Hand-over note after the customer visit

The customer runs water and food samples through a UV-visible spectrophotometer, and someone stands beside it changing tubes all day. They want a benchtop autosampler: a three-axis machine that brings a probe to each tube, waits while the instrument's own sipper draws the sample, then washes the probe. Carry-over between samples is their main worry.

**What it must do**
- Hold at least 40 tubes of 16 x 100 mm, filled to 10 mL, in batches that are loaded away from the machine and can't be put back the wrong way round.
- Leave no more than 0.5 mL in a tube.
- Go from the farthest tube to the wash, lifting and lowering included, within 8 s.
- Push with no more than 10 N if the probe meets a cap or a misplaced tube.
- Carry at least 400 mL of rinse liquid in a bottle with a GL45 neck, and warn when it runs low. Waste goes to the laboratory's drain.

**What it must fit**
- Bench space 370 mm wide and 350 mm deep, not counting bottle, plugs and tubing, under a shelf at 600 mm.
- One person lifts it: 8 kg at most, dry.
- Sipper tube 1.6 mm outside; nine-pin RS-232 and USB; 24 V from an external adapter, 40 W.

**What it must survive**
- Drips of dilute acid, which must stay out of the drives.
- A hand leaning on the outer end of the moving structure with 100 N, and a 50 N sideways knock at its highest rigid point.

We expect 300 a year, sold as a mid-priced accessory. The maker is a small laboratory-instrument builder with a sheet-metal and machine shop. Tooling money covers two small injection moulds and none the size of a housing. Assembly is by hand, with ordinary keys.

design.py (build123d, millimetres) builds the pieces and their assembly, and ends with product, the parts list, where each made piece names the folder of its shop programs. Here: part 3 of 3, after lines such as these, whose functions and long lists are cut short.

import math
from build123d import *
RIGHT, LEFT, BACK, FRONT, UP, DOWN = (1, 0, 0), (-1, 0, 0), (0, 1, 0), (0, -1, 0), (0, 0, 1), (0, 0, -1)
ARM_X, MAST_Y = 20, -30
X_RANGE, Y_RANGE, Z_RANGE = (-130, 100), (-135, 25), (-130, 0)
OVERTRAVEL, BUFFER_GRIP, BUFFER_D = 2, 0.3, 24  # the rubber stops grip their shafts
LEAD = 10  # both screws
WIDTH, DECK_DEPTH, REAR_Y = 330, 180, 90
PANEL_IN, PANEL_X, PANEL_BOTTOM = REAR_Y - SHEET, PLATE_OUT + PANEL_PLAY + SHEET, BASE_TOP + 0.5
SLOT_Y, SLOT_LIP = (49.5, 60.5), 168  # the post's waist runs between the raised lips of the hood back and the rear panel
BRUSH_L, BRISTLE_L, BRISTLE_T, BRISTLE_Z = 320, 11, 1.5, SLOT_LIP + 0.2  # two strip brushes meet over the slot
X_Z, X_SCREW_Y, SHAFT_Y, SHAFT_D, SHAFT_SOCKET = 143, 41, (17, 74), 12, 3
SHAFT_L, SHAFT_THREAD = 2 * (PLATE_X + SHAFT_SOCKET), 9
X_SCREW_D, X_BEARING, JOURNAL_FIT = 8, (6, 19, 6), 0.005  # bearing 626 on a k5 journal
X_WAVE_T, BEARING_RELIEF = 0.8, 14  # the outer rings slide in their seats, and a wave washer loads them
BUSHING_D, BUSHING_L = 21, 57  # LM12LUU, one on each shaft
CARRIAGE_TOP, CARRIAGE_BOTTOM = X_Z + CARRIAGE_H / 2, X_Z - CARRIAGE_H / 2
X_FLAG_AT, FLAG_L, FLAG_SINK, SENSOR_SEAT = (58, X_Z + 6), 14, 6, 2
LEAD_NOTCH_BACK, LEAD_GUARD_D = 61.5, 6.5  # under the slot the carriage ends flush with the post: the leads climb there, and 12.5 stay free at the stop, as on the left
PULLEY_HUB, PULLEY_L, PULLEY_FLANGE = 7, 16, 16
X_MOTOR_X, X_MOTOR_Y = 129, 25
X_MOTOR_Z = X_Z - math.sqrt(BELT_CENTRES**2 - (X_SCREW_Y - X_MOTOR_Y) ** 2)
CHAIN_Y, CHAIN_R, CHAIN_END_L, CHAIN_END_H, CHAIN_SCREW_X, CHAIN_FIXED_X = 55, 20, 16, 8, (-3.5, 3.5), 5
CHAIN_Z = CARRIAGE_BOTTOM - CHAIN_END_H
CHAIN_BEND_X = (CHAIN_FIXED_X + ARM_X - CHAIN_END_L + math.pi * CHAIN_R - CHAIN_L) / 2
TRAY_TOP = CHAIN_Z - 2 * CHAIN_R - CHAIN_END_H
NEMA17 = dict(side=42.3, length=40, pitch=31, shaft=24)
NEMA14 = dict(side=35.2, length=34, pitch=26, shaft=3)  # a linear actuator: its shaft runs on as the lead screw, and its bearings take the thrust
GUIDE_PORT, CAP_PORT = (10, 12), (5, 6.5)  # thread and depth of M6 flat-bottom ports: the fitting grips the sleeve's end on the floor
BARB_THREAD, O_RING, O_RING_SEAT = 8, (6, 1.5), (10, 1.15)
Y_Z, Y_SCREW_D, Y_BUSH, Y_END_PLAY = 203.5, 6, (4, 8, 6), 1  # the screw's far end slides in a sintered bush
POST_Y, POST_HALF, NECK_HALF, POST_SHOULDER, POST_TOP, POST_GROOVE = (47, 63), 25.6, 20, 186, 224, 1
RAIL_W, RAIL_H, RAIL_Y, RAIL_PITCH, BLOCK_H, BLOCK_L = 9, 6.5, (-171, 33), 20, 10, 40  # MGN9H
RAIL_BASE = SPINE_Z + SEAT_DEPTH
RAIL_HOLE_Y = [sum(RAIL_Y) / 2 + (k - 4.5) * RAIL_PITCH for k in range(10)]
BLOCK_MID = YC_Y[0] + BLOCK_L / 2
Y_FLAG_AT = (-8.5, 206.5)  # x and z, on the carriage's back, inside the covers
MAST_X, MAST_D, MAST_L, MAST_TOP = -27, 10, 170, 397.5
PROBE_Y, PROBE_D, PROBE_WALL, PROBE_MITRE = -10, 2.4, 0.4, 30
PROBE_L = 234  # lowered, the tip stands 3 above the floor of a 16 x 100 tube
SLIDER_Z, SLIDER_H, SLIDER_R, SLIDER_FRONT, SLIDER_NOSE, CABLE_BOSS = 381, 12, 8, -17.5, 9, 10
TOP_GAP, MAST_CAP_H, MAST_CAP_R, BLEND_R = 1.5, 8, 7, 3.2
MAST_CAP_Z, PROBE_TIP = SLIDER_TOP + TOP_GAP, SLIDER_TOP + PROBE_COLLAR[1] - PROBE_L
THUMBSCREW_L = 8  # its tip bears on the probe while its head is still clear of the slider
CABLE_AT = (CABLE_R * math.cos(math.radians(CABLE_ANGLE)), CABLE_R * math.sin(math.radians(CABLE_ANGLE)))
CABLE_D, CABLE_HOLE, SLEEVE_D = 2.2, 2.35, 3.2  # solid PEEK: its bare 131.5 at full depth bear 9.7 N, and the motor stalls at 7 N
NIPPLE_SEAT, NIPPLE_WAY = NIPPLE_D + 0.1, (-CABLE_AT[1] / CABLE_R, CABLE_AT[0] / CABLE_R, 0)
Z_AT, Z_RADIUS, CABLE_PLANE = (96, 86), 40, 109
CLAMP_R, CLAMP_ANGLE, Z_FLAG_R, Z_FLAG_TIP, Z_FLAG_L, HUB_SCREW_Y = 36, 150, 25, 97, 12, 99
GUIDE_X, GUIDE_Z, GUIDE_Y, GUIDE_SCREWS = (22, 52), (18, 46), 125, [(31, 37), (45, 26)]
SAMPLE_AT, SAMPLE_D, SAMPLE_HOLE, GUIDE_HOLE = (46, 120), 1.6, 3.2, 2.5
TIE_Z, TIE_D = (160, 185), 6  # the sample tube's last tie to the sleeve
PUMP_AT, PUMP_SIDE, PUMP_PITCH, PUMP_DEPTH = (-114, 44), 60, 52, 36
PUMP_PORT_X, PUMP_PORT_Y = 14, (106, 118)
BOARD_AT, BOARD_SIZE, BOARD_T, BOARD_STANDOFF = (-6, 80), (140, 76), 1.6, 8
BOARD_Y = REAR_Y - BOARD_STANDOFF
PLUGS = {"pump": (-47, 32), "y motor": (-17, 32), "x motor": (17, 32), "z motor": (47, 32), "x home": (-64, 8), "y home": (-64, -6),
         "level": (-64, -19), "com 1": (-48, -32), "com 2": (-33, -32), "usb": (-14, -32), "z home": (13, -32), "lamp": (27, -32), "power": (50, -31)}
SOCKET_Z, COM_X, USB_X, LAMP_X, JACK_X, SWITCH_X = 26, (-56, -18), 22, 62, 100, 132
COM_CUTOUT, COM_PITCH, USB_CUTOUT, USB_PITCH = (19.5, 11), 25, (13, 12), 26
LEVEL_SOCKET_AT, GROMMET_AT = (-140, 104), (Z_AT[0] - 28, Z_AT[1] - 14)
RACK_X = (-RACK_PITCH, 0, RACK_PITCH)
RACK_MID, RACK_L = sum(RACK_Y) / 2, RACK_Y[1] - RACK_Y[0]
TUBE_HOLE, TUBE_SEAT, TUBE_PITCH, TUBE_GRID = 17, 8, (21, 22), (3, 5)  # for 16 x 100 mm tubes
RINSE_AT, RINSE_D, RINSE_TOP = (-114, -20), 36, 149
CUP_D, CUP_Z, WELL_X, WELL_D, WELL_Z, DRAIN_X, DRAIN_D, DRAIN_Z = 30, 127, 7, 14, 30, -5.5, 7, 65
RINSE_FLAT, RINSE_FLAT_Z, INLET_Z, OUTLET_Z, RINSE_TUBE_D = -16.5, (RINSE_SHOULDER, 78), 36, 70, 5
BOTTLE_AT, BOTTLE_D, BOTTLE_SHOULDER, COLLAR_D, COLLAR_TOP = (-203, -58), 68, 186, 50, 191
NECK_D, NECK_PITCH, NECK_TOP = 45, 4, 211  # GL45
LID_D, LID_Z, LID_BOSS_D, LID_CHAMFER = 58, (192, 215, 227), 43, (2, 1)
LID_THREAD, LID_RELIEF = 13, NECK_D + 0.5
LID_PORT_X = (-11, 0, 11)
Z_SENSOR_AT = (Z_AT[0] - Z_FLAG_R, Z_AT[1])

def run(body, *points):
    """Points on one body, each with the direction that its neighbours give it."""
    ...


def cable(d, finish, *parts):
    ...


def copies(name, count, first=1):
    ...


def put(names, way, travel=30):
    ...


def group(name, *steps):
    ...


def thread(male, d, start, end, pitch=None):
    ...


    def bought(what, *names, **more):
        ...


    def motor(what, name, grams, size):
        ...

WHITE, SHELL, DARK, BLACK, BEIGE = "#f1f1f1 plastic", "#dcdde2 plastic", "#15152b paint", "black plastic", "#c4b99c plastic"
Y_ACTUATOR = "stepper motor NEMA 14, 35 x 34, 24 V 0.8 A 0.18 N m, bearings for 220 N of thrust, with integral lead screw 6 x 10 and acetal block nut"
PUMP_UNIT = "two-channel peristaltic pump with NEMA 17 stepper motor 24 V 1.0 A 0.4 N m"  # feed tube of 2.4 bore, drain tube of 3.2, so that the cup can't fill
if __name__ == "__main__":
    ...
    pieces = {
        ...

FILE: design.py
        **bought("pulley GT2 20 teeth, bore 8", "Screw pulley", material="aluminium", finish="aluminium", threads=[thread(False, 3, (8, 0, PULLEY_HUB / 2), (4, 0, PULLEY_HUB / 2))]),
        **bought("pulley GT2 20 teeth, bore 5", "Motor pulley", material="aluminium", finish="aluminium", threads=[thread(False, 3, (8, 0, PULLEY_HUB / 2), (2.5, 0, PULLEY_HUB / 2))]),
        **bought("toothed belt GT2, 220 long, 6 wide", "X belt", material="rubber", finish="black rubber"),
        **motor("stepper motor NEMA 17, 42 x 40, 24 V 1.0 A 0.4 N m", "X motor", 280, NEMA17), **motor("stepper motor NEMA 17, 42 x 40, 24 V 1.0 A 0.4 N m", "Z motor", 280, NEMA17),
        **motor(Y_ACTUATOR, "Y motor", 170, NEMA14),
        **bought(PUMP_UNIT, "Rinse pump", material="PA6-GF30", finish=BLACK, grams=330), **bought(PUMP_UNIT, "Rinse pump rotor", material="steel", finish="steel", grams=70),
        **bought("slotted optical home switch 5 V, 5 mm gap", "Home sensor", material="PC", finish=BLACK, grams=3),
        **bought("end link of snap-open cable chain 7 x 7, R20", "Chain end", material="PA6", finish=BLACK),
        **bought(f"self-adhesive strip brush {BRUSH_L} long, nylon bristles {BRISTLE_L} long", "Front brush", "Rear brush", material="PA6", finish=BLACK, flexible=True, grams=9),
        # Finger tight, it holds the probe on its collar with about 20 N. A probe that strikes something stalls the motor; the home flag then returns early, and the run stops
        **bought("nylon thumbscrew M3 x 8, head 9", "Probe thumbscrew", material="PA6", finish=BEIGE, threads=[thread(True, 3, (0, 0, 0), (0, 0, -THUMBSCREW_L))]),
        **bought("nylon thumbscrew M3 x 8, head 12", "Cable thumbscrew", material="PA6", finish=BLACK, threads=[thread(True, 3, (0, 0, 0), (0, 0, -THUMBSCREW_L))]),
        **bought("screw nipple 5 x 7.5 for 2.2 mm cable, with its M3 set screw", "Cable nipple", material="brass", finish="brass"),
        **bought("flangeless tube fitting M6 for 3.2 mm", "Sleeve nut", material="PP", finish=BLACK, threads=[thread(True, 6, (0, 0, 1.5), (0, 0, 1.5 - GUIDE_PORT[0]))]),
        **bought("short flangeless tube fitting M6 for 3.2 mm", "Mast sleeve nut", material="PP", finish=BEIGE, threads=[thread(True, 6, (0, 0, 0.5), (0, 0, 1.5 - CAP_PORT[0]))]),
        **bought("hose barb M6 for 3.2 mm bore", "Hose barb", material="PP", finish=WHITE, threads=[thread(True, 6, (0, 0, 0), (0, 0, -BARB_THREAD))]),
        **bought("tube gland M8 for 5 mm", "Tube gland", material="PP", finish="#d9838a plastic", threads=[thread(True, 8, (0, 0, 0), (0, 0, -8))]),
        **bought("split rubber grommet 3 x 10", "Grommet", material="rubber", finish="black rubber"),
        **bought("D-sub socket DE-9, panel mount", "Serial socket", material="steel", finish="zinc steel", grams=8, threads=[thread(False, 3, (k * COM_PITCH / 2, 0, 0), (k * COM_PITCH / 2, 0, -5)) for k in (-1, 1)]),
        **bought("D-sub jack post M3", "Jack post", material="steel", finish="zinc steel", threads=[thread(True, 3, (0, 0, 0), (0, 0, -5))]),
        **bought("USB type B socket, panel mount", "USB socket", material="PVC", finish=BLACK, grams=10, threads=[thread(False, 3, (k * USB_PITCH / 2, 0, 0), (k * USB_PITCH / 2, 0, -6)) for k in (-1, 1)]),
        **bought("M8 two-pole panel socket with its plug", "Level socket", material="brass", finish="chrome", grams=9, threads=[thread(True, 8, (0, 0, 0), (0, 0, -10), 1)]),
        **bought("float level switch 5 V, stem 185, M8", "Level switch", material="PP", finish=WHITE, grams=15, threads=[thread(True, 8, (0, 0, 0), (0, 0, 15))]),
        **bought("GL45 distributor cap with a free-turning insert and three M8 ports", "Bottle cap", material="PP", finish=WHITE, grams=35,
                 threads=[thread(False, NECK_D, (0, 0, LID_Z[0]), (0, 0, LID_Z[0] + LID_THREAD), NECK_PITCH), *[thread(False, 8, (x, 0, LID_Z[2]), (x, 0, NECK_TOP)) for x in LID_PORT_X]]),
        **bought("laboratory bottle 500 mL with GL45 neck", "Rinse bottle", material="HDPE", finish="#dfe1e4 plastic", grams=55, threads=[thread(True, NECK_D, (0, 0, LID_Z[0]), (0, 0, NECK_TOP), NECK_PITCH)]),
    }

    mast_x, (z_x, z_z), (bottle_x, bottle_y), (rinse_x, rinse_y) = ARM_X + MAST_X, Z_AT, BOTTLE_AT, RINSE_AT
    cable_x, cable_y, probe_y, cap_top, guide_top = mast_x + CABLE_AT[0], MAST_Y + CABLE_AT[1], MAST_Y + PROBE_Y, MAST_CAP_Z + MAST_CAP_H, z_z + GUIDE_Z[1]
    lead_x, sleeve_x = ARM_X + NECK_HALF + LEAD_GUARD_D / 2, z_x + Z_RADIUS
    WIRE, TUBE, CORES = "black rubber", "#d4d6d8 plastic", ((-1, "red plastic"), (1, BLACK))

    def plug(name, dx=0, dz=0):
        """Where a lead leaves its plug on the board."""
        x, z = BOARD_AT[0] + PLUGS[name][0] + dx, BOARD_AT[1] + PLUGS[name][1] + dz
        return [["frame", [x, BOARD_Y - BOARD_T - 1, z], list(FRONT)]]

    def point(body, place, way):
        return [[body, list(place), list(way)]]

    def backward(*parts):
        return [[body, place, [-c for c in way]] for part in parts for body, place, way in part][::-1]

    def chain(dy):
        """From the tray round the chain's bend to the carriage."""
        y, low = CHAIN_Y + dy, TRAY_TOP + CHAIN_END_H
        return (point("frame", (CHAIN_FIXED_X - CHAIN_END_L / 2, y, low), LEFT) + point("frame", (CHAIN_BEND_X, y, low), LEFT) + point("frame", (CHAIN_BEND_X - CHAIN_R, y, low + CHAIN_R), UP)
                + point("arm", (ARM_X - CHAIN_END_L / 2, y, CHAIN_Z), RIGHT))

    def up_the_post(dy):
        y = CHAIN_Y + dy
        return point("arm", (lead_x - 10, y, CHAIN_Z), RIGHT) + point("arm", (lead_x, y, CHAIN_Z + 10), UP) + point("arm", (lead_x, y, SLOT_LIP + 3), UP)

    def pump_port(side, channel):
        return point("frame", (PUMP_AT[0] + side * PUMP_PORT_X, PUMP_PORT_Y[channel], PUMP_AT[1] + 36), UP)

    def from_bottle(port, depth):
        x = bottle_x + LID_PORT_X[port]
        return point("frame", (x, bottle_y, depth), UP) + point("frame", (x, bottle_y, LID_Z[2] + 11), UP)

    def crown(body, dz):
        """The top of a free arch, which goes with the arch's moving end."""
        return point(body, (65, 120, 489 + dz), (-0.4, -0.9, 0.25))

    def loop(dx, dz):
        return run("frame", *[(x + dx, y, z + dz) for x, y, z in ((-205, -52, 254), (-199, -28, 273), (-185, 2, 280), (-168, 42, 272), (-160, 85, 244), (-157, 109, 205), (-150, 112, 150))])[1:-1]

    def wound(body, angle):
        a = math.radians(angle)
        return point(body, (z_x + Z_RADIUS * math.cos(a), CABLE_PLANE, z_z + Z_RADIUS * math.sin(a)), (-math.sin(a), 0, math.cos(a)))

    sleeve = (point("frame", (sleeve_x, CABLE_PLANE, guide_top + 3), UP) + point("frame", (sleeve_x, CABLE_PLANE, TIE_Z[1]), UP) + crown("saddle", 0)
              + point("saddle", (cable_x, cable_y, cap_top + 3), DOWN) + point("saddle", (cable_x, cable_y, cap_top - CAP_PORT[1] + 0.5), DOWN))

    # Supply: 24 V 3 A from the external adapter, by the jack and the rocker switch (which cuts all drives) to the board's fuse and reverse diode.
    # 24 V rail, which the board measures and holds to 1.5 A by letting a drive wait or slow down: four TMC2226 bridges, each with a four-core lead of 0.25 mm2:
    # X motor 0.4 A (set by its sense resistors, for the sake of a finger in the slot), Z motor 1.0 A, pump 1.0 A, Y motor 0.8 A (through the chain).
    # 5 V rail, 0.5 A, from the board's converter: controller, RS-232, lamp, the three home sensors (three-core leads; Y through the chain) and the level switch.
    # No brakes, encoders or fan.
    cables = [
        cable(SLEEVE_D, TUBE, sleeve),  # PTFE sleeve, 2.4 bore, 600 long between its nuts; it bows backward
        cable(CABLE_D, BEIGE, wound("z rotor", CLAMP_ANGLE), *[wound("frame", a) for a in range(CLAMP_ANGLE + 30, 361, 30)],
              sleeve, point("probe", (cable_x, cable_y, SLIDER_Z + SLIDER_H / 2), DOWN)),  # push-pull cable of solid PEEK, a wearing part that two screws release
        # PTFE sample tube, in one piece from the spectrophotometer's sipper, which stands apart, to the probe's tip.
        # Its last tie is low on the sleeve's rear leg. From there it stands in a free arch of its own, its service loop: 560 long, for a span of 345 at the bottom of the farthest tube and 450 at the ends of travel
        cable(SAMPLE_D, TUBE, point("frame", (20, 150, 1), RIGHT), point("frame", (105, 135, 14), (0.8, -0.2, 0.5)), *[point("frame", (z_x + SAMPLE_AT[0], SAMPLE_AT[1], z), UP) for z in (z_z, guide_top + 3)],
              *[point("frame", (sleeve_x, CABLE_PLANE + (SLEEVE_D + SAMPLE_D) / 2, z), UP) for z in TIE_Z], crown("probe", 3),
              point("probe", (mast_x, probe_y, PROBE_TIP + PROBE_L), DOWN), point("probe", (mast_x, probe_y, PROBE_TIP), DOWN)),
        cable(TIE_D, TUBE, *[point("frame", (sleeve_x, CABLE_PLANE + SAMPLE_D / 2, z), UP) for z in TIE_Z]),  # that tie, of spiral wrap
        cable(RINSE_TUBE_D, TUBE, from_bottle(0, 12), loop(-4, 3), backward(pump_port(-1, 0))),  # rinse supply
        cable(RINSE_TUBE_D, TUBE, from_bottle(2, NECK_TOP), loop(4, -2), point("frame", (-143, 112, 160), DOWN)),  # the bottle's vent, tied along the supply and open behind the case
        cable(RINSE_TUBE_D, TUBE, pump_port(1, 1), point("frame", (-80, 130, 108), (0.8, 0.6, 0)), point("frame", (-62, 146, 50), DOWN),
              point("frame", (-80, 190, 3), (-0.5, 0.85, 0))),  # spent rinse, to the laboratory's waste
        *[cable(1.8, "#2a2a3a plastic", point("frame", (bottle_x + k, bottle_y, LID_Z[2] - 1), UP), loop(k, 0), point("frame", (LEVEL_SOCKET_AT[0] - 8 + k, 126, 130), DOWN),
                point("frame", (LEVEL_SOCKET_AT[0] + k, REAR_Y + 14, LEVEL_SOCKET_AT[1]), FRONT)) for k, _ in CORES],  # twin lead of the level switch
        cable(RINSE_TUBE_D, TUBE, pump_port(1, 0), run("frame", (-112, 112, 150), (-128, 116, 226), (-152, 105, 269), (-184, 85, 282), (-221, 60, 275), (-237, 40, 247), (-234, 30, 213), (-214, 25, 186),
                                                       (-184, 25, 166), (-173, 24, 125), (-173, 18, 80), (-178, -2, 50), (-160, rinse_y, INLET_Z))[1:-1], point("frame", (rinse_x + RINSE_FLAT - 10, rinse_y, INLET_Z), RIGHT)),  # rinse feed
        cable(RINSE_TUBE_D, TUBE, point("frame", (rinse_x + RINSE_FLAT - 10, rinse_y, OUTLET_Z), LEFT), point("frame", (-181, 15, OUTLET_Z), BACK), point("frame", (-175, 90, 85), (0.2, 1, 0.5)),
              point("frame", (-150, 122, 104), RIGHT), backward(pump_port(-1, 1))),  # rinse drain
        cable(10, BLACK, chain(0)),  # a bought chain 7 x 7 of hinged links that snap open, with the two leads tied to its ends and to the post
        cable(3, WIRE, plug("y motor"), point("frame", (10, 68, 112), RIGHT), point("frame", (34, 62, 96), DOWN), point("frame", (CHAIN_FIXED_X + 12, CHAIN_Y + 1.5, TRAY_TOP + CHAIN_END_H), LEFT), chain(1.5), up_the_post(1.5),
              point("arm", (ARM_X + 22.5, 66, 180), BACK), point("arm", (ARM_X + 8, 86, 171), (-0.7, 0.7, 0)), point("arm", (ARM_X, 92.5, Y_Z - 22.6), UP)),
        cable(2, WIRE, plug("y home"), point("frame", (-50, 68, 66), RIGHT), point("frame", (24, 68, 66), RIGHT), point("frame", (32, 58, 75), UP),
              point("frame", (CHAIN_FIXED_X + 12, CHAIN_Y - 1.5, TRAY_TOP + CHAIN_END_H), LEFT), chain(-1.5), up_the_post(-1.5),
              point("arm", (ARM_X + 22.5, 47, 179), (-0.3, -0.9, 0.3)), point("arm", (ARM_X + 14, 43, 183), LEFT), point("arm", (ARM_X, 44.5, 184), LEFT), point("arm", (ARM_X + Y_FLAG_AT[0], 44.5, Y_FLAG_AT[1] - 6), UP)),
        cable(LEAD_GUARD_D, BLACK, *[point("arm", (lead_x, CHAIN_Y, z), UP) for z in (CARRIAGE_TOP + 1, SLOT_LIP + 3)]),  # shrink sleeve over both leads, where the brushes sweep them
        cable(3, WIRE, plug("x motor"), point("frame", (35, 66, 110), RIGHT), point("frame", (66, 35, 70), DOWN), point("frame", (80, X_MOTOR_Y, 16), RIGHT), point("frame", (X_MOTOR_X - 35.5, X_MOTOR_Y, X_MOTOR_Z - 26), UP)),
        cable(3, WIRE, plug("z motor"), point("frame", (47, 62, 101), (0.4, -0.5, -0.75)), point("frame", (z_x - 26, PANEL_IN - 35.5, z_z), RIGHT)),
        cable(3, WIRE, plug("pump"), point("frame", (-60, 68, 98), DOWN), point("frame", (-66, 68, 68), DOWN), point("frame", (PUMP_AT[0] + 26, REAR_Y - 35.5, PUMP_AT[1]), LEFT)),
        cable(2, WIRE, plug("x home"), point("frame", (-90, 71, 92), LEFT), point("frame", (-151.5, 72, 112), UP), point("frame", (-152, X_FLAG_AT[0] + 2, 131), UP), point("frame", (-153, X_FLAG_AT[0], X_FLAG_AT[1] - 3), UP)),
        cable(2, WIRE, plug("z home"), point("frame", (35, 67, 55), RIGHT), point("frame", (GROMMET_AT[0], 80, GROMMET_AT[1]), BACK), point("frame", (GROMMET_AT[0], REAR_Y + 1.5, GROMMET_AT[1]), BACK),
              point("frame", (Z_SENSOR_AT[0] - 4.5, REAR_Y + 8.5, Z_SENSOR_AT[1] - 3), UP)),
        *[cable(1.2, colour, plug("level", 0, 1 - k), point("frame", (-82 + k, 71, 76), UP), point("frame", (-120, 70, 100 + k), LEFT), point("frame", (LEVEL_SOCKET_AT[0] + k, REAR_Y - 10, LEVEL_SOCKET_AT[1]), BACK))
          for k, colour in CORES],
        *[cable(3, "grey plastic", plug(name), point("frame", (x, 60, 37), DOWN), point("frame", (x, PANEL_IN - depth, SOCKET_Z), BACK)) for name, x, depth in (("com 1", COM_X[0], 13), ("com 2", COM_X[1], 13), ("usb", USB_X, 18))],
        *[cable(1.2, colour, plug("lamp", k), point("frame", (42, 66 - k, 36), (1, 0, -0.5)), point("frame", (LAMP_X + k, PANEL_IN - 4.5, SOCKET_Z), BACK)) for k, colour in CORES],
        cable(1.8, "red plastic", point("frame", (JACK_X + 2, REAR_Y - 13, SOCKET_Z), FRONT), point("frame", (115, 62, SOCKET_Z), RIGHT), point("frame", (SWITCH_X - 3.5, REAR_Y - 17, SOCKET_Z), BACK)),
        cable(1.8, "red plastic", plug("power", -2), point("frame", (70, 58, 44), RIGHT), point("frame", (120, 56, 34), RIGHT), point("frame", (SWITCH_X + 3.5, REAR_Y - 17, SOCKET_Z), BACK)),
        cable(1.8, BLACK, plug("power", 2), point("frame", (72, 62, 38), RIGHT), point("frame", (JACK_X - 2, REAR_Y - 13, SOCKET_Z), BACK)),
    ]

    def over(x, y):
        return {"x": x - mast_x, "y": y - probe_y}

    RACK_PARTS = ("Rack floor", "Rack shelf", "Rack top")
    product = {
        "name": "Spectrophotometer autosampler, a three-axis liquid sampling robot",
        "yearly": 300,
        "pieces": pieces,
        "bodies": {
            "frame": ["Base plate-1"],
            "arm": ["X carriage-1", *copies("Linear bushing", 2), *copies("Bushing set screw, thread lock", 2), "X nut-1", *copies("X nut screw, thread lock", 4), "X home flag-1", "Chain end-2", *copies("Chain screw", 2, 3),
                    "Arm post-1", *copies("Post screw", 2), "Y motor-1", *copies("Y motor screw, thread lock", 4), "Home sensor-2", "Sensor screw-2", "Arm spine-1", *copies("Spine screw", 4), "Y rail-1",
                    *copies("Rail screw, thread lock", len(RAIL_HOLE_Y)), "Y buffer-1", "Y end cap-1", *copies("End cap screw", 2), "Y bush-1", "Arm cover-1", *copies("Arm cover screw", 2),
                    "Arm pan-1", *copies("Pan screw", 2), *copies("Pan side screw", 2)],
            "saddle": ["Y carriage-1", "Y rail block-1", *copies("Rail block screw, thread lock", 4), "Y nut-1", "Mast block-1", *copies("Mast block screw", 2), "Y home flag-1",
                       "Probe guide-1", "Mast-1", "Mast set screw, thread lock-1", "Z buffer-1", "Mast cap-1", "Mast cap screw-1", "Mast sleeve nut-1"],
            "probe": ["Z slider-1", "Cable nipple-1", "Probe-1", "Probe collar-1", "Probe thumbscrew-1"],
            "x screw": ["X lead screw-1", *copies("X bearing inner ring", 2), "Screw pulley-1", "Pulley set screw, thread lock-1"],
            "x motor": ["X motor rotor-1", "Motor pulley-1", "Pulley set screw, thread lock-2"],
            "y screw": ["Y lead screw-1", "Y motor rotor-1"],
            "z rotor": ["Z rotor-1", "Z motor rotor-1", "Rotor set screw-1", "Z home flag-1", "Cable thumbscrew-1"],
            "pump rotor": ["Rinse pump rotor-1"],
        },
        "joins": [
            *[[c, "Base plate-1", "glue"] for c in copies("Foot", 4)],  # self-adhesive
            *[[c, "Base plate-1", "press"] for c in copies("Deck pin", 2) + copies("Plate dowel", 2)],
            *[[c, "Chain tray-1", "press"] for c in copies("Tray nut", 2)],
            *[[c, "Rear panel-1", "press"] for c in copies("Panel nut", 5) + copies("Board standoff", 6)],
            *[[c, "X lead screw-1", "press"] for c in copies("X bearing inner ring", 2)],
            ["Y motor rotor-1", "Y lead screw-1", "press"], ["Y bush-1", "Y end cap-1", "press"],
            ["Left buffer-1", "Guide shaft-1", "press"], ["Right buffer-1", "Guide shaft-1", "press"], ["Z buffer-1", "Mast-1", "press"],  # rubber, stretched on by hand
            ["X home flag-1", "X carriage-1", "press"], ["Y home flag-1", "Y carriage-1", "press"], ["Z home flag-1", "Z rotor-1", "press"],
            ["Power switch-1", "Rear panel-1", "snap"], ["Grommet-1", "Rear panel-1", "snap"], ["Power lamp-1", "Rear panel-1", "glue"],
            ["Front brush-1", "Hood back-1", "glue"], ["Rear brush-1", "Rear panel-1", "glue"],  # self-adhesive
            ["Probe collar-1", "Probe-1", "solder"],
            ["Deck-1", "Base plate-1", "rests"],
            *[[f"{part}-{k}", f"{wall}-{k}", "weld"] for k in (1, 2, 3) for part in RACK_PARTS for wall in ("Rack front", "Rack back")],  # hot-air welds
            *[[f"{wall}-{k}", "Deck-1", "rests"] for k in (1, 2, 3) for wall in ("Rack front", "Rack back")],
        ],
        "joints": [
            {"name": "x", "type": "slide", "on": "frame", "moves": "arm", "at": [ARM_X, SHAFT_Y[1], X_Z], "axis": RIGHT, "range": [X_RANGE[0] - OVERTRAVEL, X_RANGE[1] + OVERTRAVEL]},
            {"name": "y", "type": "slide", "on": "arm", "moves": "saddle", "at": [ARM_X, MAST_Y + BLOCK_MID, RAIL_BASE - RAIL_H / 2], "axis": BACK, "range": [Y_RANGE[0] - OVERTRAVEL, Y_RANGE[1] + OVERTRAVEL]},
            {"name": "z", "type": "slide", "on": "saddle", "moves": "probe", "at": [mast_x, MAST_Y, SLIDER_Z], "axis": UP, "range": [Z_RANGE[0] - OVERTRAVEL, TOP_GAP], "after": over(RACK_X[1], RACK_MID + 2 * TUBE_PITCH[1])},  # over any tube or the rinse well
            {"name": "x screw", "type": "hinge", "on": "frame", "moves": "x screw", "at": [0, X_SCREW_Y, X_Z], "axis": RIGHT},
            {"name": "x motor", "type": "hinge", "on": "frame", "moves": "x motor", "at": [X_MOTOR_X, X_MOTOR_Y, X_MOTOR_Z], "axis": RIGHT},
            {"name": "y screw", "type": "hinge", "on": "arm", "moves": "y screw", "at": [ARM_X, POST_Y[1], Y_Z], "axis": BACK},
            {"name": "z rotor", "type": "hinge", "on": "frame", "moves": "z rotor", "at": [z_x, REAR_Y, z_z], "axis": BACK},
            {"name": "rinse pump", "type": "hinge", "on": "frame", "moves": "pump rotor", "at": [PUMP_AT[0], REAR_Y, PUMP_AT[1]], "axis": BACK},
        ],
        "couples": [
            {"follows": "x screw", "drive": "x", "ratio": -360 / LEAD, "between": ["X lead screw-1", "X nut-1"], "unit": True},
            {"follows": "x motor", "drive": "x screw", "between": ["Motor pulley-1", "Screw pulley-1"], "belt": "X belt-1"},
            {"follows": "y screw", "drive": "y", "ratio": -360 / LEAD, "between": ["Y lead screw-1", "Y nut-1"], "unit": True},
            {"follows": "z rotor", "drive": "z", "ratio": math.degrees(1 / Z_RADIUS), "cable": True},
        ],
        "stops": [
            {"joint": "x", "at": X_RANGE[0] - OVERTRAVEL, "between": ["X carriage-1", "Left buffer-1"]},
            {"joint": "x", "at": X_RANGE[1] + OVERTRAVEL, "between": ["X carriage-1", "Right buffer-1"]},
            {"joint": "y", "at": Y_RANGE[0] - OVERTRAVEL, "between": ["Y carriage-1", "Y end cap-1"]},
            {"joint": "y", "at": Y_RANGE[1] + OVERTRAVEL, "between": ["Y carriage-1", "Y buffer-1"]},
            {"joint": "z", "at": Z_RANGE[0] - OVERTRAVEL, "between": ["Z slider-1", "Z buffer-1"]},
            {"joint": "z", "at": TOP_GAP, "between": ["Z slider-1", "Mast cap-1"]},
        ],
        "bends": [["Front brush-1", "Arm post-1"], ["Rear brush-1", "Arm post-1"]],
        "drives": [
            {"joint": "x", "by": ["X motor-1", "X motor rotor-1"], "rated": 16, "peak": 40, "speed": 100},  # at 0.4 A, 40% of the motor's current
            {"joint": "y", "by": ["Y motor-1", "Y motor rotor-1"], "rated": 20, "peak": 50, "speed": 80},
            {"joint": "z", "by": ["Z motor-1", "Z motor rotor-1"], "rated": 4.5, "peak": 7, "speed": 80},  # 0.4 N m on the rotor's radius, less the sleeve's friction
            {"joint": "rinse pump", "by": ["Rinse pump-1", "Rinse pump rotor-1"], "rated": 0.2, "peak": 0.35, "speed": 900},
        ],
        "tools": [{"on": "Probe-1", "at": [mast_x, probe_y, PROBE_TIP], "payload_kg": 0.03}],  # an estimate of the filled tube's drag: the probe lifts nothing
        "cables": cables,
        "tolerances": {
            "X carriage": {"general": "ISO 2768-mK", "features": [{"at": [0, y, X_Z], "d": BUSHING_D, "size": "H7", "position": 0.04} for y in SHAFT_Y]},
            # The shafts' length and the floors of sockets and bearing seats set the wave washer's gap: 0.8, +0.6 and -0.35 at worst
            "Guide shaft": {"general": "ISO 2768-mK", "datums": [[4, 0, -SHAFT_L / 2]], "features": [{"at": [4, 0, SHAFT_L / 2], "place": 0.1}]},
            **{name: {"general": "ISO 2768-mK", "datums": [[0, X_SCREW_Y, X_Z - 20]],
                      "features": [*[{"at": [k * SHAFT_SOCKET / 2, y, X_Z], "d": SHAFT_D, "size": "H7", "position": 0.04} for y in SHAFT_Y],
                                   *[{"at": [k * SHAFT_SOCKET, y, X_Z + 4.5], "place": 0.03} for y in SHAFT_Y],
                                   {"at": [k * (X_BEARING[2] + washer), X_SCREW_Y, X_Z + 8], "place": 0.03}]}
               for name, k, washer in (("Left end plate", -1, X_WAVE_T), ("Right end plate", 1, 0))},
        },
        "beside": ["Rinse bottle-1"],
        "carries": [{"on": ["Deck-1"], "newtons": 30}],
        "order": [
            put("Base plate-1", UP), put(copies("Foot", 4), DOWN), put(copies("Plate dowel", 2), UP),
            group("tray", put("Chain tray-1", UP), put(copies("Tray nut", 2), DOWN), put("Chain end-1", UP), put(copies("Chain screw", 2), UP)),
            put("@tray", UP), put(copies("Tray screw", 2), UP),
            put("X motor bracket-1", UP), put(copies("Bracket screw", 2), UP),
            put(["X motor-1", "X motor rotor-1"], LEFT), put(copies("X motor screw, thread lock", 4), RIGHT), put("Motor pulley-1", RIGHT), put("Pulley set screw, thread lock-2", BACK),
            group("left plate", put("Left end plate-1", UP), put("X wave washer-1", RIGHT), put("Home sensor-1", RIGHT), put("Sensor screw-1", RIGHT)),
            put("@left plate", UP), put(copies("End plate screw", 2), DOWN),
            put(copies("Guide shaft", 2), RIGHT), put(copies("Shaft screw", 2), LEFT), put("Left buffer-1", RIGHT, 330),
            group("y carriage", put("Y carriage-1", UP), put("Y home flag-1", BACK), put("Y nut-1", UP)),
            group("end cap", put("Y end cap-1", UP), put("Y bush-1", BACK)),
            group("beam", put("Arm spine-1", UP), put(["Y rail-1", "Y rail block-1"], DOWN), put(copies("Rail screw, thread lock", 7), DOWN),
                  put(copies("Rail screw, thread lock", 3, 8), DOWN) | {"aside": {"Y rail block-1": [0, -60, 0]}},
                  put("@y carriage", DOWN), put(copies("Rail block screw, thread lock", 4), DOWN), put("@end cap", FRONT), put(copies("End cap screw", 2), UP)),
            group("carriage", put("X carriage-1", UP), put(copies("Linear bushing", 2), LEFT, 70), put(copies("Bushing set screw, thread lock", 2), UP), put("X home flag-1", LEFT),
                  put(["X lead screw-1", "X nut-1"], LEFT, 200), put(copies("X nut screw, thread lock", 4), LEFT), put(["X bearing inner ring-1", "X bearing outer ring-1"], LEFT),
                  put("Chain end-2", DOWN), put(copies("Chain screw", 2, 3), DOWN)),
            group("arm", put("Arm post-1", UP), put("Home sensor-2", FRONT), put("Sensor screw-2", FRONT), put("Y buffer-1", FRONT), put("@beam", FRONT), put(copies("Spine screw", 4), UP),
                  put(["Y motor-1", "Y motor rotor-1", "Y lead screw-1"], BACK, 260), put(copies("Y motor screw, thread lock", 4), FRONT),  # the screw is wound through the nut
                  put("@carriage", DOWN), put(copies("Post screw", 2), DOWN, 40)),
            put("@arm", RIGHT, 330), put("Screw pulley-1", RIGHT), put("Pulley set screw, thread lock-1", UP, 15), put("Right buffer-1", RIGHT),
            {"put": ["X belt-1"], "in_place": "wound"},  # endless: slipped over both pulleys while the motor is raised in its slots
            put(["X bearing inner ring-2", "X bearing outer ring-2"], RIGHT), put("Right end plate-1", RIGHT), put(copies("Shaft screw", 2, 3), RIGHT), put(copies("End plate screw", 2, 3), DOWN),
            group("rotor", put("Z rotor-1", UP), put("Z home flag-1", FRONT)),
            group("rear", put("Rear panel-1", UP), put(copies("Panel nut", 5), FRONT), put(copies("Board standoff", 6), BACK), put("Grommet-1", BACK),
                  put(["Z motor-1", "Z motor rotor-1"], FRONT), put(copies("Z motor screw, thread lock", 4), BACK), put("Home sensor-3", BACK), put("Sensor screw-3", BACK),
                  put("@rotor", BACK), put("Rotor set screw-1", RIGHT), put(["Rotor shroud-1", "Cable guide-1"], BACK, 40), put(copies("Shroud screw", 5), FRONT), put("Sleeve nut-1", UP), put("Cable thumbscrew-1", BACK),
                  put(["Rinse pump-1", "Rinse pump rotor-1"], BACK, 50), put(copies("Pump screw", 4), BACK),
                  put(copies("Serial socket", 2) + ["USB socket-1", "Power lamp-1"], FRONT), put(copies("Jack post", 4) + copies("USB screw", 2), BACK),
                  put(["Power switch-1", "Power jack-1", "Level socket-1"], BACK), put(copies("Socket nut", 2), FRONT), put("Main board-1", FRONT), put(copies("Board screw", 6), FRONT)),
            put("@rear", BACK, 70), put(copies("Panel screw", 2), LEFT), put(copies("Panel screw", 2, 3), RIGHT),
            {"put": ["Arm pan-1"], "path": [[0, 0, -2], [0, -290, 0]]}, put(copies("Pan screw", 2), DOWN), put(copies("Pan side screw", 2), LEFT),
            group("gutter", put("Hood back-1", UP), put("Front brush-1", UP)),
            put("@gutter", FRONT, 60), put(copies("Hood screw", 4), UP), put("Rear brush-1", BACK, 50),
            put("Front cover-1", FRONT, 60), put(copies("Cover screw", 2), LEFT), put(copies("Cover screw", 2, 3), RIGHT),
            put("Arm cover-1", UP, 70), put(copies("Arm cover screw", 2), UP),
            group("slider", put("Z slider-1", UP), put("Cable nipple-1", NIPPLE_WAY)),
            group("mast", put("Mast block-1", UP), put("Probe guide-1", UP), put("Mast-1", UP, 40), put("Mast set screw, thread lock-1", LEFT), put("Z buffer-1", UP, 160), put("@slider", UP),
                  put("Mast cap-1", UP), put("Mast cap screw-1", UP), put("Mast sleeve nut-1", UP)),
            group("probe", put("Probe-1", UP), put("Probe collar-1", UP)),
            put("@mast", UP, 60), put(copies("Mast block screw", 2), DOWN), put("@probe", UP, 250), put("Probe thumbscrew-1", FRONT),
            put(copies("Deck pin", 2), UP),
            group("deck", put("Deck-1", UP), put("Rinse station-1", UP), put("Rinse station screw-1", DOWN), put(copies("Barb O-ring", 2), LEFT), put(copies("Hose barb", 2), LEFT)),
            put("@deck", UP, 15),
            *[step for k in (1, 2, 3) for step in (group(f"rack {k}", put(f"Rack back-{k}", UP), put([f"{part}-{k}" for part in RACK_PARTS], FRONT), put(f"Rack front-{k}", FRONT)), put(f"@rack {k}", UP))],
            group("lid", put("Bottle cap-1", UP), put("Level switch-1", DOWN), put(copies("Tube gland", 2), UP)),
            put("Rinse bottle-1", UP), put("@lid", UP, 200),
        ],
        "show": [],
        "spec": {"grams": 6500, "volts": 24, "watts": 40,
                 "loads": [{"on": "Y end cap-1", "newtons": 100, "way": DOWN}, {"on": "Mast cap-1", "newtons": 50, "way": LEFT}],  # a hand on the arm's tip, a knock on the mast
                 "flows": [{"of": "water", "bar": 0, "in": [rinse_x + RINSE_FLAT - 11, rinse_y, INLET_Z], "out": [rinse_x + RINSE_FLAT - 11, rinse_y, OUTLET_Z], "bore": 2}]},  # the cup is open at the top, for the probe
    }

    product["show"] = [
        {"move": over(RACK_X[2] + TUBE_PITCH[0], RACK_MID - 2 * TUBE_PITCH[1]), "seconds": 1.3},
        {"move": {"z": Z_RANGE[0]}, "seconds": 1}, {"move": {"z": 0}, "seconds": 1},
        {"move": over(rinse_x + WELL_X, rinse_y), "seconds": 1.8},
        {"move": {"z": Z_RANGE[0], "rinse pump": 720}, "seconds": 1}, {"move": {"z": 0, "rinse pump": 1440}, "seconds": 1},
    ]
